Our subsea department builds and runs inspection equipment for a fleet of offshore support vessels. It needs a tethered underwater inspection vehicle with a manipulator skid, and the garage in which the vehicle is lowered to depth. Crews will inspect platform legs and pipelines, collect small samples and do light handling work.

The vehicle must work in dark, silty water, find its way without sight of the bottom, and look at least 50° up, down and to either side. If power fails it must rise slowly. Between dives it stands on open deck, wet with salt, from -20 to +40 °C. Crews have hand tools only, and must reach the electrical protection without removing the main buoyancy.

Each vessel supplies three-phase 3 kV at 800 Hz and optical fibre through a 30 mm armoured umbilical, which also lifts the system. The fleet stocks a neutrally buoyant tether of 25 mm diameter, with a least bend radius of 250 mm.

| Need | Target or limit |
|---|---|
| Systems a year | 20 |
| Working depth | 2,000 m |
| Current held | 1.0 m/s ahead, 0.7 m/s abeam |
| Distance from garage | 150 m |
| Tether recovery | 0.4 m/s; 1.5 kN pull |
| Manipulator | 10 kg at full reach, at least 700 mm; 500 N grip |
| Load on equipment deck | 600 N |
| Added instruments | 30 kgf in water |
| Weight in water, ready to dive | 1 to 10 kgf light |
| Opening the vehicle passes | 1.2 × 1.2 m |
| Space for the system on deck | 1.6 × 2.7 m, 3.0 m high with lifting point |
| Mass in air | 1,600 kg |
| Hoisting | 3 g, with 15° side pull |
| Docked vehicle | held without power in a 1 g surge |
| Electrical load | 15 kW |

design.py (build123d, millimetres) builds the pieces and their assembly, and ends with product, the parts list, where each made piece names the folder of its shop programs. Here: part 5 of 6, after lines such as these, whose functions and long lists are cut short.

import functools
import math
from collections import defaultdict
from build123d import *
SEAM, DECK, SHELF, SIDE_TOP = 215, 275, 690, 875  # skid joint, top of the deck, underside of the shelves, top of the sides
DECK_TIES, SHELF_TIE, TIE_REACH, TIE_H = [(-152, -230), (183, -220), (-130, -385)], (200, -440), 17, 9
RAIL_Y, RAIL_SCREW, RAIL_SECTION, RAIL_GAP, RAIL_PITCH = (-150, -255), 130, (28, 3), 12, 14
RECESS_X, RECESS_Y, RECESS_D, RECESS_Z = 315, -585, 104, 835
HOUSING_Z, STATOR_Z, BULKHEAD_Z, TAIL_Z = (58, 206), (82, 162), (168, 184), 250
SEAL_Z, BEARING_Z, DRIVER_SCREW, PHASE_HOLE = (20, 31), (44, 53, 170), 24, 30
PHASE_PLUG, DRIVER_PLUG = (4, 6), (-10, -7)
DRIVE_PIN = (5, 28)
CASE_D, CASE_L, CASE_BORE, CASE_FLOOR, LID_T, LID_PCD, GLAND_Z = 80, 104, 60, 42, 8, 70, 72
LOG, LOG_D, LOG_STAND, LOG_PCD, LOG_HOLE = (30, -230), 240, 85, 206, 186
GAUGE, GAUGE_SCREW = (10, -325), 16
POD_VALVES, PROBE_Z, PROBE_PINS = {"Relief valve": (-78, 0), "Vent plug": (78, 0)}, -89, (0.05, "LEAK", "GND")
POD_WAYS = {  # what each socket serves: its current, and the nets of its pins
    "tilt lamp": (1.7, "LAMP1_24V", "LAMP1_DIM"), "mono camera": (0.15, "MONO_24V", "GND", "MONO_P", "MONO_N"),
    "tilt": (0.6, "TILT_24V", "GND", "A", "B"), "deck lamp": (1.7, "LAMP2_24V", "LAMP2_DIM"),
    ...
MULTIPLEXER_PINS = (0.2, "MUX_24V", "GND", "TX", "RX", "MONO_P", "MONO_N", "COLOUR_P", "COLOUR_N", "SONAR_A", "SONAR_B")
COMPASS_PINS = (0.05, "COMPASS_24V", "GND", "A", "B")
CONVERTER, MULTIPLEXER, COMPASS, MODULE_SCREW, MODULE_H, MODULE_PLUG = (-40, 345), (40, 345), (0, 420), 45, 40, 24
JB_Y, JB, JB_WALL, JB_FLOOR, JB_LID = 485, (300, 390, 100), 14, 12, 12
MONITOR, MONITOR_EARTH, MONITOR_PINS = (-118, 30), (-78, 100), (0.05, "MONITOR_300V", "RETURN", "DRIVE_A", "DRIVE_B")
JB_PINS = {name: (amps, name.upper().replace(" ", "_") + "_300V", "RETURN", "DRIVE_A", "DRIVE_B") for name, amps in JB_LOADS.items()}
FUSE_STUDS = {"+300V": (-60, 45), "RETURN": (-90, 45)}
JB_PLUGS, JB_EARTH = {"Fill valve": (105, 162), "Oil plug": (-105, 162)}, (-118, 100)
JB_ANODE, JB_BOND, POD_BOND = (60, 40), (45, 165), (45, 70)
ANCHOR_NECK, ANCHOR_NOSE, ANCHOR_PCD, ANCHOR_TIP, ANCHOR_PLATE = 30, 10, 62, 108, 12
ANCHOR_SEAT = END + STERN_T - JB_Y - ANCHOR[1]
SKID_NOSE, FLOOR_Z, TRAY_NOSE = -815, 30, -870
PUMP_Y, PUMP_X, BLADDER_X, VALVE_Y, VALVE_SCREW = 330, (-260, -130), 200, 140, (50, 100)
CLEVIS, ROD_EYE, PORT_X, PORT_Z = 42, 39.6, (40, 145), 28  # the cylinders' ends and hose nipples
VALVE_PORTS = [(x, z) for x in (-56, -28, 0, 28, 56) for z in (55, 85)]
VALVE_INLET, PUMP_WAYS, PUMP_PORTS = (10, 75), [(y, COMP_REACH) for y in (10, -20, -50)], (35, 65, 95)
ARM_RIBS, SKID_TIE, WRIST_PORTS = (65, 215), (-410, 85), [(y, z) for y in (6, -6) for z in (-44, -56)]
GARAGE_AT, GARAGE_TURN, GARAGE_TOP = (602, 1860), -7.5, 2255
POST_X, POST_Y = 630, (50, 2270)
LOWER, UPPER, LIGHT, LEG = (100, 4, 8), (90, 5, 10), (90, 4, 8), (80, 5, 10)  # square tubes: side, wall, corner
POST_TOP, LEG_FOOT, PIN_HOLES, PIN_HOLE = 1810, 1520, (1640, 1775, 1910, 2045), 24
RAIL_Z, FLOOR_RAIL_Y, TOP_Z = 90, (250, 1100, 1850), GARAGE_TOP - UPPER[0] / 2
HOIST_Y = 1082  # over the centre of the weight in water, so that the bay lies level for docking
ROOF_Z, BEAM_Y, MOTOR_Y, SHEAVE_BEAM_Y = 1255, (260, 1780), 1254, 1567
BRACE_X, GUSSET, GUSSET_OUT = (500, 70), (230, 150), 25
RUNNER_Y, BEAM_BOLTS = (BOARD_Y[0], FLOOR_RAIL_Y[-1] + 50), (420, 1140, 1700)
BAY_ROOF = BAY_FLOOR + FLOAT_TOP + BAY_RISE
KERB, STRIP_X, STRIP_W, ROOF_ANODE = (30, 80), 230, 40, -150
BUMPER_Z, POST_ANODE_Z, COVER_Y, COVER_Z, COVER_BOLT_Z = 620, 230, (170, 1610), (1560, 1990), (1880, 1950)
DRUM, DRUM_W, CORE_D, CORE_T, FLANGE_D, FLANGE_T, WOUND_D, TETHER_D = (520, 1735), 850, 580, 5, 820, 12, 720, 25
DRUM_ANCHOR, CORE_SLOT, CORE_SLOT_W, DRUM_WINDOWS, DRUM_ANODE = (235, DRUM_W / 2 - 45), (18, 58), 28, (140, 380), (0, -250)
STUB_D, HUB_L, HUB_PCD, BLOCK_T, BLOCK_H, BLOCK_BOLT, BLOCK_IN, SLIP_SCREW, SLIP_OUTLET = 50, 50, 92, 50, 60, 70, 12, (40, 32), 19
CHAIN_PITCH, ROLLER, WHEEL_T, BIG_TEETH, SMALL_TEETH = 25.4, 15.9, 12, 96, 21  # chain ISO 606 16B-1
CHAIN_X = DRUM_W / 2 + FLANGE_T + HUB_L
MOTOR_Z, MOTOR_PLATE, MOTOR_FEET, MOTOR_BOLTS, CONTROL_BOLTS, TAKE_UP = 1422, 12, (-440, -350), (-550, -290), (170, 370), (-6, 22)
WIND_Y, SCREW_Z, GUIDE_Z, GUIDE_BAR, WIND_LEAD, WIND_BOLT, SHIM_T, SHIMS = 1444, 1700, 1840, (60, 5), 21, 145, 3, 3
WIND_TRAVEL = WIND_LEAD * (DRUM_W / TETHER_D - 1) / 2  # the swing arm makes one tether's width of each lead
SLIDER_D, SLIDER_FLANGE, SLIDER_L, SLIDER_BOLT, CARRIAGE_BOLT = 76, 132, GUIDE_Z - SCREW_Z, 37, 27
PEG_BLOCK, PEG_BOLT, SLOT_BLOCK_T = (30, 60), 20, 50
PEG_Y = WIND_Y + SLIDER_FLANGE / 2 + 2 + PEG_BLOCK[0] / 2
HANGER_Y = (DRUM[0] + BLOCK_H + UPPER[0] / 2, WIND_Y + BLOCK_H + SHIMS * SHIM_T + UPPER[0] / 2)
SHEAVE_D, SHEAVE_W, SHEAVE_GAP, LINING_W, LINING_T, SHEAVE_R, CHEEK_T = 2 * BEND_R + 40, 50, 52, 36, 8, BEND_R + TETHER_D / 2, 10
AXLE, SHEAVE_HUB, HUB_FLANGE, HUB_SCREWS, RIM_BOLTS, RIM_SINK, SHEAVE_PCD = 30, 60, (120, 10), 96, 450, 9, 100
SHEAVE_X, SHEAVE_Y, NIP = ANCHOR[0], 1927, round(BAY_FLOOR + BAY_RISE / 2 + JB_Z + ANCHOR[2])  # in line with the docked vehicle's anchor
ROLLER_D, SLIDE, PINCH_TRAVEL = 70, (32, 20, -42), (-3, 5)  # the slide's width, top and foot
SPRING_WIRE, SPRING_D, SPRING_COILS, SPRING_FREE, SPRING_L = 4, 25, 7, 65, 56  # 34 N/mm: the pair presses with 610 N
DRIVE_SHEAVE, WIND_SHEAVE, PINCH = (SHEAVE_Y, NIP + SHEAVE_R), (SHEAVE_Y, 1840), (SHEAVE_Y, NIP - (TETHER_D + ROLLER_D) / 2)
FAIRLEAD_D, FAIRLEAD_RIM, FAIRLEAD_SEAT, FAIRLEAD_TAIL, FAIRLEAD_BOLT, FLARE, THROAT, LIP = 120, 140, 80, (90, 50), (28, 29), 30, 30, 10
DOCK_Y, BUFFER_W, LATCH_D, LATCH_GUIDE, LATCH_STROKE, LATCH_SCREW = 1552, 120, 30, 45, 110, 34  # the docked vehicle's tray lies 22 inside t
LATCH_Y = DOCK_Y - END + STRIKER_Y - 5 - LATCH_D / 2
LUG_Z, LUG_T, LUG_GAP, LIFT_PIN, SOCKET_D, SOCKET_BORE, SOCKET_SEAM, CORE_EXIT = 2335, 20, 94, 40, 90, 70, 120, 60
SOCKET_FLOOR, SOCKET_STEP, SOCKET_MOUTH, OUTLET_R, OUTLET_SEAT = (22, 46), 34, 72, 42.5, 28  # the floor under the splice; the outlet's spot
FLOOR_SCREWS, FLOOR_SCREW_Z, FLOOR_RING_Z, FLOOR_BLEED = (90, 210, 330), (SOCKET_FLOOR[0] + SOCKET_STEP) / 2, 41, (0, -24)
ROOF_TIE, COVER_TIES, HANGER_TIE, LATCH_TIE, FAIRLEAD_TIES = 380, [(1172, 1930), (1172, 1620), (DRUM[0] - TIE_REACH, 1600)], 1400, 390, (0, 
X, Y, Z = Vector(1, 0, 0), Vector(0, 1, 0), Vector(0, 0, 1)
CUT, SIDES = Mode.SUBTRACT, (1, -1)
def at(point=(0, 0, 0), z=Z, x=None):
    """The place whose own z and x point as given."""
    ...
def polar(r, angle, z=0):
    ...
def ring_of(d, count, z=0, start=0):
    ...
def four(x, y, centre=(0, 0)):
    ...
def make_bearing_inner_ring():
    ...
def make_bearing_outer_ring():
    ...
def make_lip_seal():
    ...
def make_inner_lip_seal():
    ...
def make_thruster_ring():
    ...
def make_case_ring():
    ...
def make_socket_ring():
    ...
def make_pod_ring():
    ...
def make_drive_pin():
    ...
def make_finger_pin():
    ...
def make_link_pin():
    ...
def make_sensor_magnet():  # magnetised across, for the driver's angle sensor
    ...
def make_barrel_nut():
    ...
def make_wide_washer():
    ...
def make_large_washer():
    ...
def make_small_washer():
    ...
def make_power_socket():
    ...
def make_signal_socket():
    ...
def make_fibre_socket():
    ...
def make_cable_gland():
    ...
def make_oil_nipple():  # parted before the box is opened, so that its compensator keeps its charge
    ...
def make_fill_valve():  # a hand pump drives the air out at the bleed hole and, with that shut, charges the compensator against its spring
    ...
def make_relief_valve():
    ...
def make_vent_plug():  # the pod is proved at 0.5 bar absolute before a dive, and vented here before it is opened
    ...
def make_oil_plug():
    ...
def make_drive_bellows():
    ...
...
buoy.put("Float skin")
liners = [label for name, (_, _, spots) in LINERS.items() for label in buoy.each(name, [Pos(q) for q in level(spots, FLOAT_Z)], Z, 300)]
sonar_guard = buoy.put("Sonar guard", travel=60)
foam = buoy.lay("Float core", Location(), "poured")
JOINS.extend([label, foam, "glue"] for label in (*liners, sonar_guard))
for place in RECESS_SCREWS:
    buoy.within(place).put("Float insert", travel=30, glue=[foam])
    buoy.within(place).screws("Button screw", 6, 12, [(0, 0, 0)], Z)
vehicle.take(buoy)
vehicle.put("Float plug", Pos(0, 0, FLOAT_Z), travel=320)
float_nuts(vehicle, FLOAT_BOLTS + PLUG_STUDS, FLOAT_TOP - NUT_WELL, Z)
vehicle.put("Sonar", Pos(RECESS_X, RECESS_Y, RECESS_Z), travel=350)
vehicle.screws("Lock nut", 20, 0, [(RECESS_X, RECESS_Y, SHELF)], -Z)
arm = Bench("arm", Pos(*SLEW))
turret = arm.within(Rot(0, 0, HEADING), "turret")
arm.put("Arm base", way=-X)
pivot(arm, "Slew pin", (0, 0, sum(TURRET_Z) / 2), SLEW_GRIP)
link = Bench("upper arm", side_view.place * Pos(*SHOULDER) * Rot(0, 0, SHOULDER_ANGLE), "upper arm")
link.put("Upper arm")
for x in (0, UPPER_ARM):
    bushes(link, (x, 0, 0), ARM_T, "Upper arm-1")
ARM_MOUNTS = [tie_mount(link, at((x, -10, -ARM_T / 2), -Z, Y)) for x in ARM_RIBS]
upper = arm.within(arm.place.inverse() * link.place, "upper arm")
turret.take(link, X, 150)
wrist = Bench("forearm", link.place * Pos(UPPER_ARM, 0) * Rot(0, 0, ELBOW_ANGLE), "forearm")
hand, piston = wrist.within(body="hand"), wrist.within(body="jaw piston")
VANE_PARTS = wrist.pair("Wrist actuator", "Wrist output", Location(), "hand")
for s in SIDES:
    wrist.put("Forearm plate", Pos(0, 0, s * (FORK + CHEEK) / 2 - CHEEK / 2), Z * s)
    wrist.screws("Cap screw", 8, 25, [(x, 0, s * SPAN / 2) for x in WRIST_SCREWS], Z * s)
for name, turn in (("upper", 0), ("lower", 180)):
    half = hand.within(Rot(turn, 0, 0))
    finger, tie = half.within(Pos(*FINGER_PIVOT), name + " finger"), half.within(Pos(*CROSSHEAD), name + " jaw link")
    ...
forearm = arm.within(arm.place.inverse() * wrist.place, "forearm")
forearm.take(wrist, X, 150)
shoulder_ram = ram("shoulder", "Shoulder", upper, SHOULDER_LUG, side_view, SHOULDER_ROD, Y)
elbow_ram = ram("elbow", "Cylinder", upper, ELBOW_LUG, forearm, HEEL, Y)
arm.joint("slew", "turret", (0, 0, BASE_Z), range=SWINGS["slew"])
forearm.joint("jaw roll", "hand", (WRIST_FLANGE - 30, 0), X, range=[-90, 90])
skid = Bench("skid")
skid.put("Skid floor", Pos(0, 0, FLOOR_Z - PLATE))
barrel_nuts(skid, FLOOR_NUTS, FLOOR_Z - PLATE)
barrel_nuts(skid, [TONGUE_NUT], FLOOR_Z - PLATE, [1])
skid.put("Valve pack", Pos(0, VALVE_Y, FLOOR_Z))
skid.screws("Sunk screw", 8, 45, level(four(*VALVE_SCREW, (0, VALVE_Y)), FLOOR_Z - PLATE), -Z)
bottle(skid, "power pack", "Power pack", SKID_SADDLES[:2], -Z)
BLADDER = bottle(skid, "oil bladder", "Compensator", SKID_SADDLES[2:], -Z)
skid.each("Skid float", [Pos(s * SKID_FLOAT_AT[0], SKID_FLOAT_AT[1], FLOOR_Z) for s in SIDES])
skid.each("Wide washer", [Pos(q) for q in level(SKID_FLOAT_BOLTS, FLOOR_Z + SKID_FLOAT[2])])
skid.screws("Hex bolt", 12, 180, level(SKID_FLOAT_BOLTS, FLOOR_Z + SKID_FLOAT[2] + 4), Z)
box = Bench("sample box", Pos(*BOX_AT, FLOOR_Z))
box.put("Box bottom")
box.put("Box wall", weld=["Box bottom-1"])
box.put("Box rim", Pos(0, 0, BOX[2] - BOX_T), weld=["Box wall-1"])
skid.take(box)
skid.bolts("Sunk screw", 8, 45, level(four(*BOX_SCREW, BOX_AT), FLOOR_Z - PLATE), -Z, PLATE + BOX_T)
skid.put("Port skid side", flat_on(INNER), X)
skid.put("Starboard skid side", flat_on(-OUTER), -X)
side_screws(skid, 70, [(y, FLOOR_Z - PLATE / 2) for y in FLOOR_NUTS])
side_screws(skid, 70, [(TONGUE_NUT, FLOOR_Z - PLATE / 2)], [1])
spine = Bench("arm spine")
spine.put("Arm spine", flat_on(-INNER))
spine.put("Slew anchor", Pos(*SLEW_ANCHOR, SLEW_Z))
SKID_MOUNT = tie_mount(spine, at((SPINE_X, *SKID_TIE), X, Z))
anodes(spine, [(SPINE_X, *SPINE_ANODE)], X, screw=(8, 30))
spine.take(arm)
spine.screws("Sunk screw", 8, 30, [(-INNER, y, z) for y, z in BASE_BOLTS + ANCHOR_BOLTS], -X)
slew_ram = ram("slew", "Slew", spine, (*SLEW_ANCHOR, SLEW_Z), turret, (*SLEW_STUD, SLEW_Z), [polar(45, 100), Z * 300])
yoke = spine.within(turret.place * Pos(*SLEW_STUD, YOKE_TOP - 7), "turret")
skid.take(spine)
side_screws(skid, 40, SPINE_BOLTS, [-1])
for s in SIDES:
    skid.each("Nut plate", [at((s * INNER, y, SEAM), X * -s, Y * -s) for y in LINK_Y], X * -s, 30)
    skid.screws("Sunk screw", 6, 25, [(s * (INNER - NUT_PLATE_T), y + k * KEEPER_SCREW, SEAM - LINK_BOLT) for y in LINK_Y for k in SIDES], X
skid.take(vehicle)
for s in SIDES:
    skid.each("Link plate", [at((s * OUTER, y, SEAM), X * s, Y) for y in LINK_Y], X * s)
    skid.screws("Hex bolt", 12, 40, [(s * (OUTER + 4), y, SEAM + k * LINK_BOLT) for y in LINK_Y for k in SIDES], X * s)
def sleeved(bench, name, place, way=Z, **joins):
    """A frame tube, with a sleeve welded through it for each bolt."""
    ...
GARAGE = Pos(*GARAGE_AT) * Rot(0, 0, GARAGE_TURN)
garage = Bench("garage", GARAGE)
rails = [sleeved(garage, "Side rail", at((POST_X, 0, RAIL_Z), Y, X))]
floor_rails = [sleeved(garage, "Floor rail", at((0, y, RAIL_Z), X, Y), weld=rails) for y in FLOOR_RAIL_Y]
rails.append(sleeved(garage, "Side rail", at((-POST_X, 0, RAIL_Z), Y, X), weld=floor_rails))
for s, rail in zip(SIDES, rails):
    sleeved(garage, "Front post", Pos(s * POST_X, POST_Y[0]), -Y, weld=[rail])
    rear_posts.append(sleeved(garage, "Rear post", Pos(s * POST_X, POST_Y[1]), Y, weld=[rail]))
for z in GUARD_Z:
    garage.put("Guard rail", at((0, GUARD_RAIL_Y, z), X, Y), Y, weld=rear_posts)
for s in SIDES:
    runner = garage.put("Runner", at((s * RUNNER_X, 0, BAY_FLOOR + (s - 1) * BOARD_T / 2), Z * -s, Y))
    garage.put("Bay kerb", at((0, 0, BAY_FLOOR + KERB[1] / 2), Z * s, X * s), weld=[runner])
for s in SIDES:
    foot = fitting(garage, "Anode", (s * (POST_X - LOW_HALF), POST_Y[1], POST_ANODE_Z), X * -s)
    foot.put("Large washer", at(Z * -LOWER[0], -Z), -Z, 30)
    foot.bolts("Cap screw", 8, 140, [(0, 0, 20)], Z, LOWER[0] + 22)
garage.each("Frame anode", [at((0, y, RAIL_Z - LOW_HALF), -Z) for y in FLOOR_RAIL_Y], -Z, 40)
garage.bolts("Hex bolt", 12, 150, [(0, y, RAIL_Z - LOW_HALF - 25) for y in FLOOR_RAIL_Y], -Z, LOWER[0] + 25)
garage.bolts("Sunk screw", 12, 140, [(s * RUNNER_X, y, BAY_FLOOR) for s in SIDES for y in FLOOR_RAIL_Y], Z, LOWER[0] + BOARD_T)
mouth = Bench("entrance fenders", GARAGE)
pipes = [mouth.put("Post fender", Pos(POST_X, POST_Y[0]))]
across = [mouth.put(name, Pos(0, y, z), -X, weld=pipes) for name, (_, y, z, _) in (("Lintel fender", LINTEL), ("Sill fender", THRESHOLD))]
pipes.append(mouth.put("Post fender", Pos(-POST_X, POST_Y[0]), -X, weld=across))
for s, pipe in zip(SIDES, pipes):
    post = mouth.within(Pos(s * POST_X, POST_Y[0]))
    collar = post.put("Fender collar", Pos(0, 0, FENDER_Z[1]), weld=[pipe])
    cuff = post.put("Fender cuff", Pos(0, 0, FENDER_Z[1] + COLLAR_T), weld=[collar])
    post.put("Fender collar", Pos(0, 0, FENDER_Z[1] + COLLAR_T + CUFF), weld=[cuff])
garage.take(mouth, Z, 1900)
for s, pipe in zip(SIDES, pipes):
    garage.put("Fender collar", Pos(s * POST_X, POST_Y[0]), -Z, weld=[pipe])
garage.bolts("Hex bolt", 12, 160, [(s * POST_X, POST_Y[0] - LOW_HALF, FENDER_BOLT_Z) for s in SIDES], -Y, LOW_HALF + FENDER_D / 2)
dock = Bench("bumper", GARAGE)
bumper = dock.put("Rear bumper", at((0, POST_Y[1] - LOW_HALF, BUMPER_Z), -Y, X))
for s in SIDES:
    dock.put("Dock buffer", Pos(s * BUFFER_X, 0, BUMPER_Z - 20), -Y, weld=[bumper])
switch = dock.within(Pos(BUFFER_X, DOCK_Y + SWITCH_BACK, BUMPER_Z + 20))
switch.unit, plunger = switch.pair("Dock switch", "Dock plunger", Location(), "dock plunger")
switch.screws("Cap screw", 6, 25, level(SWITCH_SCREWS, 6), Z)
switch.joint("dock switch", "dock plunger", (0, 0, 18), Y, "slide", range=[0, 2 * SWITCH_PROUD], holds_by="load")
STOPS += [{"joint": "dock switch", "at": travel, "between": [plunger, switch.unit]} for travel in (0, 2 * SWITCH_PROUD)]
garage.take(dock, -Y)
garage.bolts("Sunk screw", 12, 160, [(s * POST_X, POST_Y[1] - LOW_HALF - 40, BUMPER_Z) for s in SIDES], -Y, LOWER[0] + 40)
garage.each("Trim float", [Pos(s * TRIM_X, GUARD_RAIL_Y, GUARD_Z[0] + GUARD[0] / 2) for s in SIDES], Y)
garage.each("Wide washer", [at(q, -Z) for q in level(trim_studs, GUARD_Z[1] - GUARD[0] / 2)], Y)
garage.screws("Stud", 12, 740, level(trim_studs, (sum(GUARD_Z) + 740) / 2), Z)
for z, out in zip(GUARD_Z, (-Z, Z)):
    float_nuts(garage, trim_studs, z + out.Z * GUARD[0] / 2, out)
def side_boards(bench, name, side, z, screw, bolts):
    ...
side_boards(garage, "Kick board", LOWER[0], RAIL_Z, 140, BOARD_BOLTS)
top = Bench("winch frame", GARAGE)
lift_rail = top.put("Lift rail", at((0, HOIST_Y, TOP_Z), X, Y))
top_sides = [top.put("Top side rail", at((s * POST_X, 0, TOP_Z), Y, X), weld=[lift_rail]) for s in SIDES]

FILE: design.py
for y, aft, (brace, span) in zip(POST_Y, SIDES, BRACE_RUNS.items()):
    end_rail = top.put("Top end rail", at((0, y, TOP_Z), X, Y), weld=top_sides)
    for s, rail in zip(SIDES, top_sides):
        top.put("Rail cap", at((s * (POST_X + UP_HALF - 3), y, TOP_Z), X * s), X * s, weld=[end_rail])
        run = Vector(-s * (BRACE_X[0] - BRACE_X[1]), aft * span).normalized()
        top.put(brace, at((s * sum(BRACE_X) / 2, (y + HOIST_Y) / 2, TOP_Z), run, Z.cross(run) * (s * aft)), weld=[end_rail, lift_rail])
        leg = top.put("Upper post", Pos(s * POST_X, y), -Z, weld=[end_rail])
        top.put("Gusset", at((s * (POST_X - LEG[0] / 2), y - aft * GUSSET_OUT, TOP_Z - UP_HALF), Y * -s, X * -s), -Z, weld=[leg, end_rail])
        top.put("Gusset", at((s * (POST_X + GUSSET_OUT), y + aft * LEG[0] / 2, TOP_Z - UP_HALF), X * -aft, Y * aft), -Z, weld=[leg, rail])
beams = []
for s, rail in zip(SIDES, top_sides):
    hangers = [sleeved(top, name, Pos(s * POST_X, y), -Z, weld=[rail]) for name, y in zip(("Drum hanger", "Wind hanger"), HANGER_Y)]
    beams.append(sleeved(top, "Side beam", at((s * POST_X, 0, ROOF_Z), Y, X), -Z, weld=hangers))
latch_rail, _, fairlead_rail = (sleeved(top, name, at((0, y, ROOF_Z), X, Y), -Z, weld=beams) for name, y in (("Latch rail", LATCH_Y), ("Motor rail", MOTOR_Y), ("Fairlead rail", SHEAVE_BEAM_Y)))
latch, exit_line = top.within(at((0, LATCH_Y, ROOF_Z + UP_HALF + 12), Z, -Y)), top.within(at((SHEAVE_X, FAIRLEAD_Y, NIP), Y, X))
latch.put("Latch guide", weld=[latch_rail])
hanger = exit_line.put("Fairlead hanger", Rot(0, 0, 180), weld=[fairlead_rail])
exit_line.put("Fairlead sleeve", weld=[hanger])
for s in SIDES:
    top.put("Lift lug", Pos(0, HOIST_Y) * flat_on(s * (LUG_GAP + LUG_T) / 2), weld=[lift_rail])
ROOF_MOUNT = tie_mount(top, at((ROOF_TIE, HOIST_Y, GARAGE_TOP), Z, Y))
LATCH_MOUNT = tie_mount(top, Pos(LATCH_TIE, LATCH_Y, ROOF_Z + UP_HALF))
HANGER_MOUNT = tie_mount(top, at((POST_X - UP_HALF, HANGER_Y[0], HANGER_TIE), -X, Z))
FAIRLEAD_MOUNTS = [tie_mount(top, at(Vector(x, SHEAVE_BEAM_Y, ROOF_Z) + out * UP_HALF, out, across)) for x, out, across in zip(FAIRLEAD_TIES, (Z, Y, Y), (Y, Z, X))]
top.each("Roof strip", [flat_on(s * STRIP_X) for s in SIDES], -Z)
top.bolts("Sunk screw", 12, 150, [(s * STRIP_X, y, BAY_ROOF) for s in SIDES for y in (LATCH_Y, SHEAVE_BEAM_Y)], -Z, ROOF_Z + UP_HALF - BAY_ROOF)

socket = Bench("umbilical socket", GARAGE * Pos(0, HOIST_Y, LUG_Z), "umbilical socket")
barrel = socket.put("Socket barrel")
socket.put("Umbilical socket", Pos(0, 0, SOCKET_SEAM), weld=[barrel])
outlet = fitting(socket, "Umbilical outlet", (0, OUTLET_R, CORE_EXIT), Y)
JOINS.append([socket.lay("Splice potting", Location(), "poured"), barrel, "glue"])
socket_floor = Bench("socket floor", socket.place, socket.body)
socket_floor.put("Socket floor")
socket_floor.put("Socket ring", Pos(0, 0, FLOOR_RING_Z))
socket.take(socket_floor, -Z, 120)
for angle in FLOOR_SCREWS:
    socket.screws("Sunk screw", 4, 20, [polar(SOCKET_D / 2, angle, FLOOR_SCREW_Z)], polar(1, angle))
fitting(socket, "Bleed screw", (*FLOOR_BLEED, SOCKET_FLOOR[0]), -Z, 100)
top.take(socket)
clevis = top.within(at((LIFT_GRIP / 2, HOIST_Y, LUG_Z), X))
lift_pin = clevis.put("Lift pin", travel=220, body="umbilical socket")
nut_end = clevis.within(body="umbilical socket")
nut_end.put("Pin washer", Pos(0, 0, -LIFT_GRIP - 6), -Z, 60)
nut_end.screws("Lock nut", 20, 0, [(0, 0, -LIFT_GRIP - 6)], -Z)
nut_end.put("Drive pin", at((-DRIVE_PIN[1] / 2, 0, KEEPER_Z), X), X, 40, press=[lift_pin])
clevis.joint("umbilical socket", "umbilical socket", (0, 0, -LIFT_GRIP / 2), slack=True, holds_by="load")

drive("latch", latch.pair("Latch actuator", "Latch bolt", Location(), "latch bolt"), 500, 700, 30, brake=True)
FRAME_EARTH = latch.screws("Cap screw", 6, 10, [(0, LATCH_SCREW, 1)], Z)[0]
latch.screws("Cap screw", 6, 16, [(s * LATCH_SCREW, 0, 8) for s in SIDES], Z)
latch.joint("latch", "latch bolt", axis=-Z, kind="slide", range=[0, LATCH_STROKE])


def hub_sprocket(bench):
    label = bench.put("Hub sprocket", travel=200)
    bench.screws("Set screw", 8, 16, [(-AXLE / 2 - 16, 0, 28)], -X)
    return label


motor = Bench("drum drive", GARAGE)
pinion = motor.within(at((-CHAIN_X, MOTOR_Y, MOTOR_Z), -X, Y), "drum pinion")
MOTOR_PARTS = motor.pair("Drum motor", "Drum motor shaft", Pos(0, MOTOR_Y, MOTOR_Z), "drum pinion", moved=GARAGE.inverse() * pinion.place)
motor_sprocket = hub_sprocket(pinion)
motor.put("Motor plate", Pos(0, MOTOR_Y, ROOF_Z + UP_HALF), -Z)
motor.screws("Sunk screw", 12, 30, [(x, MOTOR_Y, ROOF_Z + UP_HALF) for x in MOTOR_FEET], -Z)
top.take(motor, Z, 300)
top.each("Wide washer", [Pos(x, MOTOR_Y, ROOF_Z + UP_HALF + MOTOR_PLATE) for x in MOTOR_BOLTS], travel=20)
top.bolts("Hex bolt", 12, 130, [(x, MOTOR_Y, ROOF_Z - UP_HALF) for x in MOTOR_BOLTS], -Z, UPPER[0] + MOTOR_PLATE + 4)
top.put("Frame anode", Pos(ROOF_ANODE, MOTOR_Y, ROOF_Z + UP_HALF))
top.bolts("Hex bolt", 12, 140, [(ROOF_ANODE, MOTOR_Y, ROOF_Z - UP_HALF)], -Z, UPPER[0] + 25)
top.put("Garage box", Pos(sum(CONTROL_BOLTS) / 2, MOTOR_Y, ROOF_Z + UP_HALF))
top.screws("Hex bolt", 12, 110, [(x, MOTOR_Y, ROOF_Z - UP_HALF) for x in CONTROL_BOLTS], -Z)
top.joint("drum pinion", "drum pinion", (-CHAIN_X + 50, MOTOR_Y, MOTOR_Z), X)

CHEEK_OUT = SHEAVE_GAP / 2 + CHEEK_T
wind = Bench("level wind", GARAGE)
carriage = wind.within(Pos(SHEAVE_X, 0), "carriage")
carriage.pair("Wind nut", "Wind screw", at((0, WIND_Y, SCREW_Z), X, Y), "wind screw", moved=at((-SHEAVE_X, WIND_Y, SCREW_Z), X, Y))
carriage.put("Carriage plate", flat_on(SHEAVE_GAP / 2), X, 800)
peg = Bench("peg", carriage.place, "carriage")
peg.put("Peg block", at((0, PEG_Y, GUIDE_Z), X, Y))
peg.screws("Sunk screw", 12, 110, [(0, PEG_FACE - PEG_BLOCK[0], GUIDE_Z)], -Y)
slider = carriage.put("Wind slider", at((0, WIND_Y, GUIDE_Z), X, Y), -X)
carriage.take(peg, -X, 100)
carriage.put("Carriage plate", flat_on(-CHEEK_OUT), -X, 700)
carriage.bolts("Cap screw", 8, 85, [(CHEEK_OUT, y, z) for y, z in CARRIAGE_BOLTS], X, 2 * CHEEK_OUT)
wind.put("Guide bar", at((0, WIND_Y, GUIDE_Z), X), X, 900)
for s in SIDES:
    collar = wind.put("Stop collar", at((s * (WIND_TRAVEL + SLIDER_L / 2), WIND_Y, GUIDE_Z), X * s), X * s, 250, clamp=["Guide bar-1"])
    STOPS.append({"joint": "level wind", "at": s * WIND_TRAVEL - SHEAVE_X, "between": [slider, collar]})
screw_sprocket = hub_sprocket(wind.within(at((CHAIN_X, WIND_Y, SCREW_Z), X, Y), "wind screw"))
for s, name in zip(SIDES, ("Port wind bearing", "Wind bearing")):
    wind.put(name, at((s * POST_X, WIND_Y, WIND_Z), X * -s, Y), X * s)
for k in reversed(range(SHIMS)):
    top.each("Bearing shim", [at((s * POST_X, WIND_Y + BLOCK_H + k * SHIM_T, WIND_Z), Y, X) for s in SIDES], -Y, 40)
top.take(wind, [Y * -150, X * 1500])
for x, z in four(POST_X, WIND_BOLT, (0, WIND_Z)):
    top.bolts("Hex bolt", 12, 150, [(x, WIND_Y + BLOCK_H - 30, z)], -Y, UPPER[0] + 30 + SHIMS * SHIM_T)
top.joint("wind screw", "wind screw", (0, WIND_Y, SCREW_Z), X)
top.joint("level wind", "carriage", (SHEAVE_X, WIND_Y, GUIDE_Z), X, "slide", range=[s * WIND_TRAVEL - SHEAVE_X for s in (-1, 1)])

swing = Bench("swing arm", GARAGE * Pos(SHEAVE_X, 0), "swing arm")


def bushed_cheek(bench, name, side, bush):
    label = bench.put(name, flat_on(side * (SHEAVE_GAP + CHEEK_T) / 2 - CHEEK_T / 2))
    for kind, centre in ((bush, DRIVE_SHEAVE), ("Sheave bush", WIND_SHEAVE)):
        bench.put(kind, at((side * SHEAVE_GAP / 2, *centre), X * -side), X * -side, 30, press=[label])
    return label


def sheave(name, hub, centre):
    """Two halves, screwed to their hub and bolted together at the rim."""
    b = Bench(name, swing.place * at((0, *centre), -X, Y), name)
    b.put(hub)
    for s in SIDES:
        half = b.within(at((0, 0, s * SHEAVE_W / 2), Z * -s, X))
        label = half.put("Sheave half", way=-Z)
        if s > 0:
            b.put("Sheave lining", way=-Z, press=[label])
        half.screws("Sunk screw", 8, 30, ring_of(HUB_SCREWS, 3, 0, 30), -Z)
    b.bolts("Cap screw", 6, 40, ring_of(RIM_BOLTS, 6, SHEAVE_W / 2 - RIM_SINK, 30), Z, SHEAVE_W - 2 * RIM_SINK)
    swing.take(b, X, 100)
    swing.joint(name, name, (0, *centre), X)


bushed_cheek(swing, "Motor cheek", -1, "Motor bush")
puller = swing.within(at((-CHEEK_OUT, *DRIVE_SHEAVE), -X, Y))
drive("sheave", puller.pair("Sheave motor", "Sheave motor shaft", Location(), "sheave"), 90, 140, 144)  # 0.66 m/s, to stay ahead of the drum's top layer at 0.56
puller.screws("Cap screw", 8, 20, ring_of(SHEAVE_PCD, 4, 10, 45), Z)
sheave("sheave", "Sheave hub", DRIVE_SHEAVE)
sheave("wind sheave", "Sheave spindle", WIND_SHEAVE)
swing.each("Sheave axle", [at((0, *q), X) for q in ARM_SPACERS], X)
swing.put("Slot block", at((0, SLOT_BOLTS[0][0], 0), -Y, X), X)
far_side = Bench("far cheek", swing.place, swing.body)
cheek = bushed_cheek(far_side, "Sheave cheek", 1, "Sheave bush")
anodes(far_side, [(CHEEK_OUT, *ARM_ANODE)], X, screw=(8, 30))
swing.take(far_side, X, 100)
swing.bolts("Cap screw", 8, 85, [(CHEEK_OUT, *q) for q in SLOT_BOLTS], X, 2 * CHEEK_OUT)
roller = Bench("pinch roller", swing.place * at((0, *PINCH), X, Y), "pinch slide")
roller.put("Sheave axle")
roller.put("Pinch roller", body="pinch roller")
roller.joint("pinch roller", "pinch roller")
swing.take(roller, -Z, 200)
SPRINGS = []
for s in SIDES:
    middle = s * (SHEAVE_GAP + CHEEK_T) / 2
    seats = [(middle, PINCH[0], PINCH[1] + SLIDE[2] - drop) for drop in (SPRING_L, 0)]
    slide = swing.put("Roller slide", Pos(0, *PINCH) * flat_on(middle - CHEEK_T / 2), X * s, 30, "pinch slide")
    swing.within(body="pinch slide").screws("Hex bolt", 10, 25, [(s * CHEEK_OUT, *PINCH)], X * s)
    SPRINGS.append({"copy": swing.put("Pinch spring", Pos(seats[0]), X * s, 40), "from": [swing.body, swing.point(seats[0])], "to": ["pinch slide", swing.point(seats[1])]})
    swing.screws("Hex bolt", 10, 25, [(s * CHEEK_OUT, *q) for q in ARM_SPACERS], X * s)
swing.joint("pinch", "pinch slide", (0, *PINCH), -Z, "slide", range=list(PINCH_TRAVEL), holds_by="load")
STOPS += [{"joint": "pinch", "at": travel, "between": ["Roller slide-1", cheek]} for travel in PINCH_TRAVEL]

exit_line.put("Fairlead", way=-Z, travel=200, body=swing.body)
exit_line.put("Thrust ring", Pos(0, 0, ARM_HEEL - LIP - FAIRLEAD_Y), body=swing.body)
on_peg = top.within(at((SHEAVE_X, PEG_FACE, GUIDE_Z), Y), "carriage")
on_peg.put("Peg sleeve")
top.take(swing, Y, 800)
top.within(Pos(SHEAVE_X, 0), swing.body).bolts("Cap screw", 8, 85, [(CHEEK_OUT, *q) for q in FAIRLEAD_BOLTS], X, 2 * CHEEK_OUT)
on_peg.put("Wide washer", Pos(0, 0, SLOT_BLOCK_T + 0.5), [Z * 30, X * 100])
on_peg.screws("Lock nut", 12, 0, [(0, 0, SLOT_BLOCK_T + 4.5)], Z, [Z * 30, X * 100])
exit_line.joint("swing arm", swing.body, (0, 0, FAIRLEAD_SEAT / 2))
LOOPS.append({"between": [swing.body, "carriage"], "at": on_peg.point((0, 0, SLOT_BLOCK_T / 2)), "axis": top.way(Y), "type": "slot", "along": top.way(Z)})

drum = Bench("drum", GARAGE * at((0, *DRUM), X, Y), "drum")
core = drum.put("Drum core")
ends = [drum.within(at((0, 0, s * DRUM_W / 2), Z * s, X)) for s in SIDES]

grip = drum.within(at((ANCHOR_PLATE / 2 - ANCHOR_SEAT, *DRUM_ANCHOR), X, -Z))
lug = grip.put("Anchor lug", Pos(0, 0, ANCHOR_SEAT - ANCHOR_PLATE), -X, weld=[core])
for end, seams in zip(ends, ([core, lug], [core])):
    end.put("Drum flange", weld=seams)
    anodes(end, [(*DRUM_ANODE, FLANGE_T)], Z, screw=(8, 30))
grip.unit = grip.put("Tether anchor", way=[Z * 48, (0, -70, 30), X * -300])
grip.screws("Cap screw", 8, 20, ring_of(ANCHOR_PCD, 4, ANCHOR_SEAT + 10, 45), Z, [Z * 70, Y * -70, X * -300])
for end, wheel in zip(ends, ("Timing wheel", "Chain wheel")):
    end.put("Drum stub", Pos(0, 0, FLANGE_T))
    end.put(wheel, Pos(0, 0, FLANGE_T + HUB_L), travel=250)
    end.screws("Cap screw", 10, 75, ring_of(HUB_PCD, 6, FLANGE_T + HUB_L + WHEEL_T), Z)
    end.put("Drum bearing", Pos(0, 0, POST_X - BLOCK_IN - DRUM_W / 2), body="frame")
hub = drum.within(Pos(0, 0, POST_X - BLOCK_IN + BLOCK_T / 2), "frame")
hub.pair("Slip ring", "Slip ring rotor", Location(), "drum")
hub.screws("Cap screw", 6, 20, [(SLIP_SCREW[0], s * SLIP_SCREW[1], 8) for s in SIDES], Z)
top.take(drum, [(0, -200, 0), (0, -90, -330), (0, -700, 0)])
for x, z in four(POST_X, BLOCK_BOLT, (0, DRUM[1])):
    top.bolts("Hex bolt", 12, 140, [(x, DRUM[0] + BLOCK_H - 30, z)], -Y, UPPER[0] + 30)
top.lay("Drive chain", flat_on(-CHAIN_X - WHEEL_T), "opened")
top.lay("Timing chain", flat_on(CHAIN_X), "opened")
top.within(body="drum").lay("Wound tether", at((0, *DRUM), X, Y), "wound")
top.joint("drum", "drum", (0, *DRUM), X)
# One cam of the limit switch stops the drum with three dead turns left. The other slows it to a creep and a pull of 800 N for the last 3 m.
# The dock switch then sets the brake and frees the latch; the garage is hoisted only once the latch has shut with that switch made.
drive("drum", MOTOR_PARTS, 620, 900, 90, brake=True)
COUPLES += [{"follows": "drum pinion", "drive": "drum", "between": [motor_sprocket, "Chain wheel-1"], "belt": "Drive chain-1"},
            {"follows": "wind screw", "drive": "drum", "between": [screw_sprocket, "Timing wheel-1"], "belt": "Timing chain-1"},
            {"follows": "level wind", "drive": "wind screw", "ratio": WIND_LEAD / 360, "between": ["Wind nut-1", "Wind screw-1"], "unit": True}]
cover = Bench("winch cover", GARAGE)
sheet = cover.put("Winch cover", flat_on(POST_X + UP_HALF))
cover.put("Slip ring guard", at((POST_X + UP_HALF + 10, *DRUM), X), X, weld=[sheet])
COVER_MOUNTS = [tie_mount(cover, at((POST_X + UP_HALF, *q), -X, Y), 14) for q in COVER_TIES]
top.take(cover, X)
top.bolts("Hex bolt", 12, 120, [(POST_X + UP_HALF + 10, y, z) for y in HANGER_Y for z in COVER_BOLT_Z], X, UPPER[0] + 10)
side_boards(top, "Guide board", UPPER[0], ROOF_Z, 130, BEAM_BOLTS)
garage.take(top, Z, 1200)
for s in SIDES:
    garage.each("Leg shim", [at((s * POST_X, y + k * LEG[0] / 2, PIN_HOLES[1]), Y * k, X) for y in POST_Y for k in SIDES], [Z * 110, X * (300 * s)])
    garage.screws("Hex bolt", 20, 130, [(s * POST_X, y - LOW_HALF, PIN_HOLES[1]) for y in POST_Y], -Y)
    garage.screws("Lock nut", 20, 0, [(s * POST_X, y + LOW_HALF, PIN_HOLES[1]) for y in POST_Y], Y, [Y * 35, X * (300 * s)])

system = Bench("system")
system.take(skid)
system.take(garage, Y)


# ================================================================ wiring
# 3 kV 800 Hz: umbilical, garage box, slip ring, tether, transformer. The stop button and the earth monitor on the ship cut it.
# 300 V 37 A: transformer, fuse board; 8 A fuses to the six thruster drivers, 3.15 A to the pod and to the skid's valve pack and pump.
# That bus floats. The earth monitor in the junction box, on a 1 A fuse, reports its insulation over the drive bus; on a trip, or if it falls silent, the ship's contactor opens.
# 24 V 12 A: converter, control board; a fused way each to pan, tilt, cameras, sonar, log, gauge, compass, multiplexer and three dimmed lamps.
# The control board's leak probe and pressure sensor raise an alarm at the surface on water in the pod, or on the loss of its vacuum.
# 400 V and 24 V: garage box to the drum motor with its brake and limit switch, the sheave motor, the latch and the dock switch.
# Earth: the umbilical's core to a screw on the garage, the tether's screen to one in the junction box, a strap from there to the pod, the leads' screens to the sockets' shells.
# Data: fibre to the multiplexer, then one isolated RS-485 bus, referred to the 300 V return, to drivers and valves, which stop when it falls silent, and one to the instruments.
HARNESSES = []
SIGNAL, LAMP_CABLE, POWER = ("4x0.34 screened PUR robot cable", 5.9), ("2x0.75 PUR robot cable", 6), ("4x1.0 screened PUR cable 600 V", 7.6)
FINE_CABLES = {"mono camera": ("4x0.14 screened PUR robot cable", 4.3), "tilt lamp": ("2x0.34 PUR robot cable", 4.2)}  # these swing furthest from the tilt axis
FIBRE, PIGTAIL, HOSE, OIL_HOSE = ("black subsea fibre", 4), ("fibre", 2), ("black hydraulic hose DN3", 6), ("black oil hose", 8)
COLOURS = ("red", "black", "white", "blue", "yellow", "green", "orange", "brown", "violet", "grey")
EARTH_WIRE = dict(wire="4 mm2", pins=(0, "PE"))
MOUTH, TAIL, RAIL_FACE = (0, 0, 14), (0, 0, -10), SHELF - RAIL_GAP - RAIL_SECTION[1]


def end(view, by, point, out=Z, on=None, **more):
    return {"on": on or view.unit, "by": by, "at": view.point(point), "out": view.way(out), "row": view.way(heading(at(z=out), X)), "keyed": "numbered sleeve", **more}


def tied(view, d):
    return {"tie": view.unit, "at": view.point((TIE_REACH, 0, TIE_H + d / 2 + 0.2)), "along": view.way(Y)}


def on_rail(k, bridge, cable):
    return {"tie": CABLE_RAILS[k], "at": [bridge * RAIL_PITCH, RAIL_Y[k], RAIL_FACE - cable[1] / 2 - 0.2], "along": [0, 1, 0]}


def harness(name, after, first, *way, cable=None, wire=None, pins=(0,), cover=None, colours=COLOURS):
    """One run from end to end. Its way lists free lengths, points and holds; pins is the current, then the nets."""
    holds, via, (amps, *nets) = {}, ["a"], pins
    for item in way[:-1]:
        if isinstance(item, dict):
            holds[f"t{len(holds) + 1}"] = item
        via.append(f"t{len(holds)}" if isinstance(item, dict) else list(item) if isinstance(item, tuple) else item)
    cores = [[net, str(k), str(k), "green-yellow" if net == "PE" else colour, amps if k < 3 or net in ("W", "L3") else 0.05] for k, (net, colour) in enumerate(zip(nets, colours), 1)]
    entry = {"name": name, "after": after, "ends": {"a": first, "b": way[-1]}, "holds": holds, "runs": [{"via": [*via, "b"], **({"cover": cover} if cover else {})}]}
    if wire:
        entry["wires"] = [[net, "a." + k, "b." + k, f"{wire} {colour}", load] for net, k, _, colour, load in cores]
    else:
        entry["cables"] = [{"kind": cable[0], "d": cable[1], "from": "a", "to": "b", **({"cores": cores} if cores else {})}]
    HARNESSES.append(entry)


# ---------------------------------------------------------------- inside the pod
for n, (name, socket) in enumerate(POD_PORTS.items(), 1):
    tail, header = end(socket, "lead", TAIL, -Z, pitch=1.7), {"board": "Control board-1", "ref": f"J{n}", "fitted_in_place": True, "keyed": "numbered sleeve"}
    if name == "fibre":
        harness("pod fibre", "Compass-1", tail, 465, chassis.point((0, 210, 56)), chassis.point((38, 385, 70)), end(multiplexer, "LC", (0, MODULE_PLUG, MODULE_H)), cable=PIGTAIL)
    elif name == "feed":
        amps, *nets = POD_WAYS[name]
        HARNESSES.append({
            "name": "pod feed tail", "after": "Compass-1",
            "ends": {"a": tail, "bus": header, "power": end(converter, "Micro-Fit 2x1", (0, MODULE_PLUG, MODULE_H), fitted_in_place=True)},
            "holds": {"y": {"at": socket.point((0, 0, -100)), "along": socket.way(-Z)}},
            "runs": [["a", 92, "y"], {"via": ["y", 115, "bus"], "cover": "twisted"}, {"via": ["y", 380, "power"], "cover": "sleeve"}],
            "wires": [[nets[k - 1], f"a.{k}", to, "AWG22 600 V " + COLOURS[k - 1], amps] for k, to in ((1, "power.1"), (2, "power.2"), (2, "bus.1"), (3, "bus.2"), (4, "bus.3"))]})
    else:
        harness(name + " tail", "Compass-1", tail, (110, 155, 200)[(n - 1) // 4], header, wire="AWG22", pins=POD_WAYS[name], cover="twisted")
harness("leak probe", "Compass-1", end(probe, "lead", (-6, 0, 3), pitch=1.2), 205, tray.point((35, 14, -28)), tray.point((58, 9, -2)), tray.point((66, 30, 38)),
        {"board": "Control board-1", "ref": "J17"}, wire="AWG28", pins=PROBE_PINS, cover="twisted")
harness("24 V", "Compass-1", end(converter, "XT30", (0, -MODULE_PLUG, MODULE_H)), 125, {"board": "Control board-1", "ref": "J13"}, wire="AWG16", pins=(8, "+24V", "GND"))
harness("telemetry", "Compass-1", end(multiplexer, "JST XH 10", (0, -MODULE_PLUG, MODULE_H)), 130, {"board": "Control board-1", "ref": "J14"}, wire="AWG24", pins=MULTIPLEXER_PINS, cover="twisted")
harness("compass", "Compass-1", end(compass, "JST XH 4", (0, 0, MODULE_H)), 250, {"board": "Control board-1", "ref": "J15"}, wire="AWG24", pins=COMPASS_PINS, cover="twisted")

# ---------------------------------------------------------------- inside the junction box
BOX_WIRED = inlet.unit
for n, (name, socket) in enumerate(JB_PORTS.items(), 1):
    header = {"board": "Fuse board-1", "ref": f"J{n}", "fitted_in_place": True, "keyed": "coding pins"}
    harness(name + " fused tail", BOX_WIRED, end(socket, "lead", TAIL, -Z, pitch=2.8), 135 if "rear" in name else 75, header, wire="1 mm2 600 V", pins=JB_PINS[name])
for k, (net, angle, length) in enumerate(zip(FUSE_STUDS, (205, 180), (75, 125))):
    stud = {"board": "Fuse board-1", "ref": f"J{k + 9}", "by": "ring M5", "out": [0, 1, 0]}
    harness(net + " bus", BOX_WIRED, end(transformer, "lead", polar(80, angle, 24), polar(1, angle)), length, stud, wire="10 mm2 600 V", pins=(37, net), colours=COLOURS[k:])
harness("3 kV", BOX_WIRED, end(inlet, "lead", (5, 0, -JB_WALL), -Z), 81, end(transformer, "screw", polar(80, 140, 50), polar(1, 140), pitch=12),
        cable=("3x1.5 oil-resistant PUR cable 3.6/6 kV", 12), pins=(2.5, "L1", "L2", "L3"))
harness("monitor", BOX_WIRED, end(monitor, "lead", (0, -25, MODULE_H - 10), pitch=2.8), 120, {"board": "Fuse board-1", "ref": "J11", "keyed": "coding pins"}, wire="AWG22 600 V", pins=MONITOR_PINS)
harness("monitor earth", BOX_WIRED, end(monitor, "lead", (0, 25, MODULE_H - 10)), 95, end(junction, "ring M5", (*MONITOR_EARTH, JB_FLOOR), -Y, MONITOR_STUD, row=[0, 0, 1]), wire="1 mm2 600 V", pins=(0, "PE"))
harness("box earth", BOX_WIRED, end(inlet, "lead", (-7, 7, -JB_WALL), -Z), 100, end(junction, "ring M5", (*JB_EARTH, JB_FLOOR), Y, BOX_EARTH, row=[0, 0, 1]), **EARTH_WIRE)
harness("box fibre", BOX_WIRED, end(inlet, "LC", (-7, -3, -JB_WALL), -Z), 372, junction.point((-70, 40, 66)), junction.point((-35, -55, 60)), end(JB_FIBRE, "lead", TAIL, -Z), cable=PIGTAIL)

# ---------------------------------------------------------------- thrusters
for (kind, s), b in THRUSTERS.items():
    name = b.name.removesuffix(" thruster")
    harness(name + " phases", b.driver, end(b, "lead", (0, PHASE_HOLE, STATOR_Z[1]), on=b.stator, pitch=2.4), 90, b.point((0, PHASE_HOLE, 205)), b.point((2, 18, 222)),
            end(b, "MR30", (*PHASE_PLUG, BULKHEAD_Z[1] + 14), on=b.driver, fitted_in_place=True), wire="0.75 mm2 PTFE", pins=(5.5, "U", "V", "W"))
    harness(name + " driver", b.driver, end(b.socket, "lead", TAIL, -Z, pitch=2.4), 70, b.point((-20, -16, 228)), end(b, "Micro-Fit 2x2", (*DRIVER_PLUG, BULKHEAD_Z[1] + 14), on=b.driver, amps=8.5), wire="0.75 mm2 PTFE", pins=JB_PINS[name])
    way = {"front": [395, (s * 20, 0, 645), on_rail(0, s * 1.5, POWER), 272], "vertical": [190], "rear": [355, (s * 265, 520, 620), (s * 215, 645, 572)]}[kind]
    harness(b.name, WIRED_AFTER, end(JB_PORTS[name], "M12 power 4", MOUTH), *way, end(b.socket, "M12 power 4", MOUTH), cable=POWER, pins=JB_PINS[name])


# ---------------------------------------------------------------- pod to instruments
def whip(name, *way):
    harness(name + " whip", WIRED_AFTER, end(POD_PORTS[name], "M12 4", MOUTH, fitted_in_place=name in ("pan", "tilt")), *way, cable=FINE_CABLES.get(name, LAMP_CABLE if "lamp" in name else SIGNAL), pins=POD_WAYS[name])


def behind(view, **more):
    return end(view, "M12 4", (0, 0, OPTIC_BACK + 8), **more)


def riser(length, bridge, cable=SIGNAL):
    """From the pod up to the two rails under the front shelf."""
    return length, (10 * bridge, -88, 540), on_rail(0, bridge, cable), RAIL_Y[0] - RAIL_Y[1] + 1, on_rail(1, bridge, cable)


def into(b):
    """Through a drive's gland to its motor."""
    return {"by": b.gland.unit, "at": b.gland.point((0, 0, 8)), "along": b.gland.way(Z)}, 27.5, end(b, "lead", (-19, 0, GLAND_Z), -X, b.motor)


whip("mono camera", *riser(340, -5.5, FINE_CABLES["mono camera"]), 149, tied(CAMERA_MOUNTS[0], FINE_CABLES["mono camera"][1]), 460, (-175, -500, 660), (-185, -450, 640), behind(CAMERAS[0]))
whip("colour camera", *riser(300, -3.5), 147, tied(CAMERA_MOUNTS[1], SIGNAL[1]), 490, (-45, -470, 620), (-50, -380, 520), behind(CAMERAS[1]))
whip("tilt lamp", 270, (-115, -120, 345), tied(DECK_MOUNTS[0], FINE_CABLES["tilt lamp"][1]), 159, tied(DECK_MOUNTS[2], FINE_CABLES["tilt lamp"][1]), 440, (-200, -470, 320), (-240, -510, 400),
     behind(CAMERAS[2], exit=[-1, 0, 0], row=[0, 0, 1]))
whip("deck lamp", 310, (105, -75, 390), (185, -120, 330), tied(DECK_MOUNTS[1], LAMP_CABLE[1]), 245, (240, -340, 325), behind(LAMPS[0]))
whip("shelf lamp", *riser(305, -7.5, LAMP_CABLE), 330, (-125, -370, 665), (-180, -460, 645), behind(LAMPS[1], exit=[1, 0, 0], row=[0, 0, 1]))
whip("pan", *riser(300, 3.5), 290, (45, -370, 662), (10, -440, 675), *into(pan))
whip("tilt", *riser(340, 5.5), 445, (85, -430, 650), (70, -545, 625), *into(tilt))
whip("sonar", *riser(305, 7.5), 230, tied(SHELF_MOUNT, SIGNAL[1]), 255, (255, -505, 630), (285, -550, 578), end(vehicle, "M12 4", (RECESS_X, RECESS_Y, SHELF - 32), -Z, "Sonar-1"))
whip("depth gauge", 310, end(vehicle, "M12 4", (GAUGE[0], GAUGE[1] + 24, SHELF - 60), Y, "Depth gauge-1"))
whip("Doppler log", 265, (50, -120, 510), (38, -185, 555), end(vehicle, "M12 4", (*LOG, DECK + LOG_STAND + 108), Z, "Doppler log-1"))
harness("feed whip", WIRED_AFTER, end(POD_PORTS["feed"], "M12 power 4", MOUTH, keyed="power coding"), 450, (-60, -84, 520), (-70, 0, 572), (-95, 120, 585),
        end(JB_PORTS["pod"], "M12 power 4", MOUTH), cable=POWER, pins=POD_WAYS["feed"])
harness("pod earth", WIRED_AFTER, end(pod, "ring M5", (POD_BOND[0], POD_END, POD_BOND[1]), Z, POD_EARTH, row=[0, 1, 0]), 115,
        end(junction, "ring M5", (*JB_BOND, 0), -Y, BOX_BOND, row=[0, 0, -1]), **EARTH_WIRE)
harness("fibre whip", WIRED_AFTER, end(POD_PORTS["fibre"], "M12", MOUTH, keyed="fibre key"), 465, (-14, -88, 530), (-6, 0, 595), end(JB_FIBRE, "M12", MOUTH, keyed="fibre key"), cable=FIBRE)
for label, place, nipple in zip(COMPENSATORS, COMP_SADDLES, JB_NIPPLES):
    harness(label.lower() + " hose", WIRED_AFTER, end(vehicle.within(place), "fitting", (0, 0, 164), on=label), 275, end(nipple, "fitting", MOUTH), cable=OIL_HOSE)

# ---------------------------------------------------------------- skid and arm
valves, pump, SKID_WIRED = skid.within(Pos(0, VALVE_Y, FLOOR_Z)), skid.within(SKID_SADDLES[1]), "@arm spine"
valves.unit, pump.unit = "Valve pack-1", "Power pack-1"
harness("skid lead", "@vehicle", end(JB_PORTS["skid"], "M12 power 4", MOUTH), 640, (125, 178, 590), (185, 165, 450), (190, 150, 200),
        end(valves, "M12 power 4", (89, *VALVE_INLET), X), cable=POWER, pins=JB_PINS["skid"])
for name, way, z, length in zip(("pressure hose", "return hose", "pump lead"), PUMP_WAYS, PUMP_PORTS, (165, 210, 260)):
    by, kind = ("fitting", dict(cable=("black hydraulic hose DN5", 8))) if "hose" in name else ("mould", dict(cable=POWER, pins=(2, "PUMP_300V", "RETURN", "RUN", "PE")))
    harness(name, SKID_WIRED, end(valves, by, (-87, *way), -X), length, end(pump, by, (0, 62, z), Y), **kind)
harness("suction hose", SKID_WIRED, end(skid.within(SKID_SADDLES[2]), "fitting", (0, 0, 164), on=BLADDER), 110, end(pump, "fitting", (0, 0, -60), -Z), cable=OIL_HOSE)

ARM_ENDS = {  # the hose's end on a banjo or a nipple, the hold that it leaves, and its way
    **{f"slew{k}": (end(slew_ram, "fitting", polar(5, 225) + (x, 0, 3 - PORT_Z), polar(1, 225), slew_ram.parts[0]), "side", [(210, 290)[k]]) for k, x in enumerate(PORT_X)},
    **{f"shoulder{k}": (end(shoulder_ram, "fitting", polar(5, -45 - 45 * k) + (x, 0, 3 - PORT_Z), polar(1, -45 - 45 * k), shoulder_ram.parts[0]), "root", [(165, 78)[k]]) for k, x in enumerate(PORT_X)},
    **{f"elbow{k}": (end(elbow_ram, "fitting", polar(5, 225) + (x, 0, 3 - PORT_Z), polar(1, 225), elbow_ram.parts[0]), "root", [(103, 210)[k]]) for k, x in enumerate(PORT_X)},
    **{f"wrist{k}": (end(forearm, "fitting", (142, *port), -X, VANE_PARTS[0]), "arm", [(352, 340, 336, 324)[k], forearm.point((-10, port[0] + 30, port[1] - 35))]) for k, port in enumerate(WRIST_PORTS)}}
HARNESSES.append({
    "name": "arm hoses", "after": SKID_WIRED,
    "ends": {**{name: e[0] for name, e in ARM_ENDS.items()}, **{f"v{k}": end(valves, "fitting", (x, -132, z), -Y) for k, (x, z) in enumerate(VALVE_PORTS)}},
    "holds": {"y": {"at": [-170, -80, 95], "along": list(polar(1, 215))}, "side": tied(SKID_MOUNT, 24), "root": tied(ARM_MOUNTS[0], 22), "arm": tied(ARM_MOUNTS[1], 15)},
    "runs": [*([f"v{k}", length, "y"] for k, length in enumerate((160, 160, 185, 185, 215, 215, 240, 245, 270, 285))), {"via": ["y", 430, "side"], "cover": "spiral"}, {"via": ["side", 510, [-360, -590, 105], [-280, -665, 110], "root"], "cover": "spiral"},
             ["root", 152, "arm"], *([hold, *way, name] for name, (_, hold, way) in ARM_ENDS.items())],
    "cables": [{"kind": HOSE[0], "d": HOSE[1], "from": f"v{k}", "to": name} for k, name in enumerate(ARM_ENDS)]})

# ---------------------------------------------------------------- garage and tether
MOTOR_CABLE, WINCH_WIRED = ("6x1.0 PUR cable 600 V", 9), "@winch cover"
MAINS = dict(cable=("4x1.5 PUR cable 3.6 kV", 13), pins=(3, "L1", "L2", "L3", "PE"))  # the fibre lies in the same jacket
control = top.within(Pos(sum(CONTROL_BOLTS) / 2, MOTOR_Y, ROOF_Z + UP_HALF + 60))
control.unit = "Garage box-1"


def winch_lead(name, plug, *way, **kind):
    harness(name + " lead", WINCH_WIRED, end(control, plug, *GARAGE_SOCKETS[name]), *(top.point(q) if isinstance(q, tuple) else q for q in way), **kind)


winch_lead("umbilical", "mould", 420, (620, 1177, 1420), tied(COVER_MOUNTS[1], 13), 311, tied(COVER_MOUNTS[0], 13), 540, (560, HOIST_Y + 115, 2130), (520, HOIST_Y + 85, 2250), tied(ROOF_MOUNT, 13), 535, (130, HOIST_Y + 175, 2345),
           end(outlet, "mould", MOUTH), **MAINS)
winch_lead("slip ring", "mould", 126, tied(LATCH_MOUNT, 13), 475, tied(HANGER_MOUNT, 13), 265, tied(COVER_MOUNTS[2], 13), 82, end(hub, "mould", (0, -54, SLIP_OUTLET), -Y, "Slip ring-1"), **MAINS)
winch_lead("drum motor", "M17 9", 460, (60, MOTOR_Y + 230, 1370), end(top, "M17 9", (sum(MOTOR_FEET) / 2 + 85, MOTOR_Y + 200, MOTOR_Z - 20), X, "Drum motor-1"),
           cable=("9x1.0 PUR cable 600 V", 10), pins=(3.5, "U", "V", "W", "PE", "BRAKE+", "BRAKE-", "LIMITS", "CREEP", "PAID_OUT"))
winch_lead("sheave motor", "M17 6", 385, (200, 1552, 1340), tied(FAIRLEAD_MOUNTS[0], 9), 360, (-170, 1614, 1312), tied(FAIRLEAD_MOUNTS[1], 9), 570, (-540, 1792, 1130), end(puller, "M17 6", (0, 0, 240), on="Sheave motor-1"),
           cable=MOTOR_CABLE, pins=(1.1, "U", "V", "W", "PE", "COUNT+", "COUNT-"))
winch_lead("latch", "M12 power 4", 200, end(latch, "M12 power 4", (-33, 0, 160), -X, "Latch actuator-1"), cable=POWER, pins=(1.3, "LATCH+", "LATCH-", "OPEN", "SHUT"))
harness("dock switch lead", "@winch frame", end(control, "M12 4", *GARAGE_SOCKETS["dock switch"]), 305, top.point((425, FAIRLEAD_Y - 20, 1345)), tied(FAIRLEAD_MOUNTS[2], SIGNAL[1]), 540,
        end(switch, "M12 4", (0, 60, 44)), cable=SIGNAL, pins=(0.05, "SWITCH_24V", "DOCKED", "CLEAR"))
harness("frame earth", WINCH_WIRED, end(control, "lead", (-140, -100, -35), -Y), 170, end(latch, "ring M6", (0, LATCH_SCREW), Y, FRAME_EARTH, row=[0, 0, 1]), **EARTH_WIRE)
harness("drum tail", "Wound tether-1", end(hub, "lead", (0, 0, -20), -Z, "Slip ring rotor-1"), 755, drum.point((0, 0, DRUM_W / 2 - 20)), drum.point((-80, 60, 250)), drum.point((-150, 180, 320)),
        end(grip, "solder", (0, 0, ANCHOR_NOSE), -Z), **MAINS)  # once threaded, it is soldered and potted into the mate of the anchor's plug

TETHER_EXIT = swing.point((0, FAIRLEAD_BOLTS[0][0], NIP))

harness("tether", "@garage", end(anchor, "fitting", (0, 0, ANCHOR_TIP), fitted_in_place=True), 3760, (-70, 1010, 500), (30, 1130, 230), (310, 1260, 80),
        *map(top.point, ((0, -340, 75), (-60, 50, 180), (-55, 800, 160), (-60, 1280, 250), (-70, 1450, 620))),
        {"by": "open", "at": TETHER_EXIT, "out": top.way(-Y)}, cable=("yellow ROV tether, 3x4, earth screen and fibre", TETHER_D), cover="yellow sleeve")


def wrap(centre, *angles):
    """The tether's way round a sheave's groove."""
    return [[swing.body, swing.point((0, *tuple(Vector(centre) + polar(SHEAVE_R, a))[:2])), swing.way((0, *tuple(polar(1, a + 90))[:2]))] for a in angles]


CABLES = [{"d": TETHER_D, "finish": "#e0b012 plastic", "through": [
    ["frame", TETHER_EXIT, top.way(Y)], *wrap(DRIVE_SHEAVE, -90, -60, -30, 0), *wrap(WIND_SHEAVE, 0, 30, 60, 90),
    ["frame", swing.point((0, DRUM[0], DRUM[1] + (WOUND_D + TETHER_D) / 2)), top.way(-Y)]]}]


def copies(name, shape):
    return [Compound(shape.wrapped.Moved(place.wrapped)) for place in PLACES[name]]


if __name__ == "__main__":
    assembly = Compound(children=[
        *copies("Bearing inner ring", make_bearing_inner_ring()),  # Bearing inner ring
        *copies("Bearing outer ring", make_bearing_outer_ring()),  # Bearing outer ring
        *copies("Lip seal", make_lip_seal()),  # Lip seal
        *copies("Inner lip seal", make_inner_lip_seal()),  # Inner lip seal
        *copies("Thruster ring", make_thruster_ring()),  # Thruster ring
        *copies("Case ring", make_case_ring()),  # Case ring
        *copies("Socket ring", make_socket_ring()),  # Socket ring
        *copies("Pod ring", make_pod_ring()),  # Pod ring
        *copies("Drive pin", make_drive_pin()),  # Drive pin
        *copies("Finger pin", make_finger_pin()),  # Finger pin
        *copies("Link pin", make_link_pin()),  # Link pin
        *copies("Sensor magnet", make_sensor_magnet()),  # Sensor magnet
        *copies("Barrel nut", make_barrel_nut()),  # Barrel nut
        *copies("Wide washer", make_wide_washer()),  # Wide washer
        *copies("Large washer", make_large_washer()),  # Large washer
        *copies("Small washer", make_small_washer()),  # Small washer
        *copies("Power socket", make_power_socket()),  # Power socket
        *copies("Signal socket", make_signal_socket()),  # Signal socket
        *copies("Fibre socket", make_fibre_socket()),  # Fibre socket
        *copies("Cable gland", make_cable_gland()),  # Cable gland
        *copies("Oil nipple", make_oil_nipple()),  # Oil nipple
        *copies("Fill valve", make_fill_valve()),  # Fill valve
        *copies("Relief valve", make_relief_valve()),  # Relief valve
        *copies("Vent plug", make_vent_plug()),  # Vent plug
        *copies("Oil plug", make_oil_plug()),  # Oil plug
        *copies("Drive bellows", make_drive_bellows()),  # Drive bellows
        *copies("Thruster bellows", make_thruster_bellows()),  # Thruster bellows
        *copies("Bleed screw", make_bleed_screw()),  # Bleed screw
        *copies("Side plate", make_side_plate()),  # Side plate
        *copies("Deck", make_deck()),  # Deck
        *copies("Front shelf", make_front_shelf()),  # Front shelf
        *copies("Rear shelf", make_rear_shelf()),  # Rear shelf
        *copies("Cross member", make_cross_member()),  # Cross member
        *copies("Saddle block", make_saddle_block()),  # Saddle block
        *copies("Lift bar", make_lift_bar()),  # Lift bar
        *copies("Lift beam", make_lift_beam()),  # Lift beam
        *copies("Lift eye", make_lift_eye()),  # Lift eye
        *copies("Latch striker", make_latch_striker()),  # Latch striker
        *copies("Striker web", make_striker_web()),  # Striker web
        *copies("Link plate", make_link_plate()),  # Link plate
        *copies("Nut plate", make_nut_plate()),  # Nut plate
        *copies("Tether beam", make_tether_beam()),  # Tether beam
        *copies("Beam block", make_beam_block()),  # Beam block
        *copies("Ballast", make_ballast()),  # Ballast
        *copies("Keel weight", make_keel_weight()),  # Keel weight
        *copies("Bow weight", make_bow_weight()),  # Bow weight
        *copies("Anode", make_anode()),  # Anode
        *copies("Button anode", make_button_anode()),  # Button anode
        *copies("Thruster saddle", make_thruster_saddle()),  # Thruster saddle
        *copies("Thruster strap", make_thruster_strap()),  # Thruster strap
        *copies("Bottle saddle", make_bottle_saddle()),  # Bottle saddle
        *copies("Lamp saddle", make_lamp_saddle()),  # Lamp saddle
        *copies("Pod cradle", make_pod_cradle()),  # Pod cradle
        *copies("Float skin", make_float_skin()),  # Float skin
        *copies("Stud liner", make_stud_liner()),  # Stud liner
        *copies("Sonar liner", make_sonar_liner()),  # Sonar liner
        *copies("Float core", make_float_core()),  # Float core
        *copies("Float plug", make_float_plug()),  # Float plug
        *copies("Float insert", make_float_insert()),  # Float insert
        *copies("Sonar guard", make_sonar_guard()),  # Sonar guard
        *copies("Thruster housing", make_thruster_housing()),  # Thruster housing
        *copies("Seal cap", make_seal_cap()),  # Seal cap
        *copies("Tail cap", make_tail_cap()),  # Tail cap
        *copies("Thruster shaft", make_thruster_shaft()),  # Thruster shaft
        *copies("Nozzle", make_nozzle()),  # Nozzle
        *copies("Nozzle rod", make_nozzle_rod()),  # Nozzle rod
        *copies("Propeller", make_propeller()),  # Propeller
        *copies("Thruster stator", make_thruster_stator()),  # Thruster stator
        *copies("Thruster rotor", make_thruster_rotor()),  # Thruster rotor
        *copies("Thruster driver", make_thruster_driver()),  # Thruster driver
        *copies("Drive case", make_drive_case()),  # Drive case
        *copies("Drive lid", make_drive_lid()),  # Drive lid
        *copies("Drive shaft", make_drive_shaft()),  # Drive shaft
        *copies("Gearmotor", make_gearmotor()),  # Gearmotor
        *copies("Gearmotor output", make_gearmotor_output()),  # Gearmotor output
        *copies("Pan neck", make_pan_neck()),  # Pan neck
        *copies("Camera carrier", make_camera_carrier()),  # Camera carrier
        *copies("Camera strap", make_camera_strap()),  # Camera strap
        *copies("Camera bracket", make_camera_bracket()),  # Camera bracket
        *copies("Bracket block", make_bracket_block()),  # Bracket block
        *copies("Mono camera", make_mono_camera()),  # Mono camera
        *copies("Mono camera port", make_mono_camera_port()),  # Mono camera port
        *copies("Colour camera", make_colour_camera()),  # Colour camera
        *copies("Colour camera port", make_colour_camera_port()),  # Colour camera port
        *copies("Lamp", make_lamp()),  # Lamp
        *copies("Lamp port", make_lamp_port()),  # Lamp port
        *copies("Doppler log", make_doppler_log()),  # Doppler log
        *copies("Log stand", make_log_stand()),  # Log stand
        *copies("Depth gauge", make_depth_gauge()),  # Depth gauge
        *copies("Sonar", make_sonar()),  # Sonar
        *copies("Pod tube", make_pod_tube()),  # Pod tube
        *copies("Pod front cap", make_pod_front_cap()),  # Pod front cap
        *copies("Pod rear cap", make_pod_rear_cap()),  # Pod rear cap
        *copies("Pod tray", make_pod_tray()),  # Pod tray
        *copies("Tray guide", make_tray_guide()),  # Tray guide
        *copies("Heat shoe", make_heat_shoe()),  # Heat shoe
        *copies("Control board", make_control_board()),  # Control board
        *copies("Fuse board", make_fuse_board()),  # Fuse board
        *copies("Board spacer", make_board_spacer()),  # Board spacer
        *copies("Converter", make_converter()),  # Converter
        *copies("Multiplexer", make_multiplexer()),  # Multiplexer
        *copies("Compass", make_compass()),  # Compass
        *copies("Leak probe", make_leak_probe()),  # Leak probe
        *copies("Junction box", make_junction_box()),  # Junction box
        *copies("Junction lid", make_junction_lid()),  # Junction lid
        *copies("Junction gasket", make_junction_gasket()),  # Junction gasket
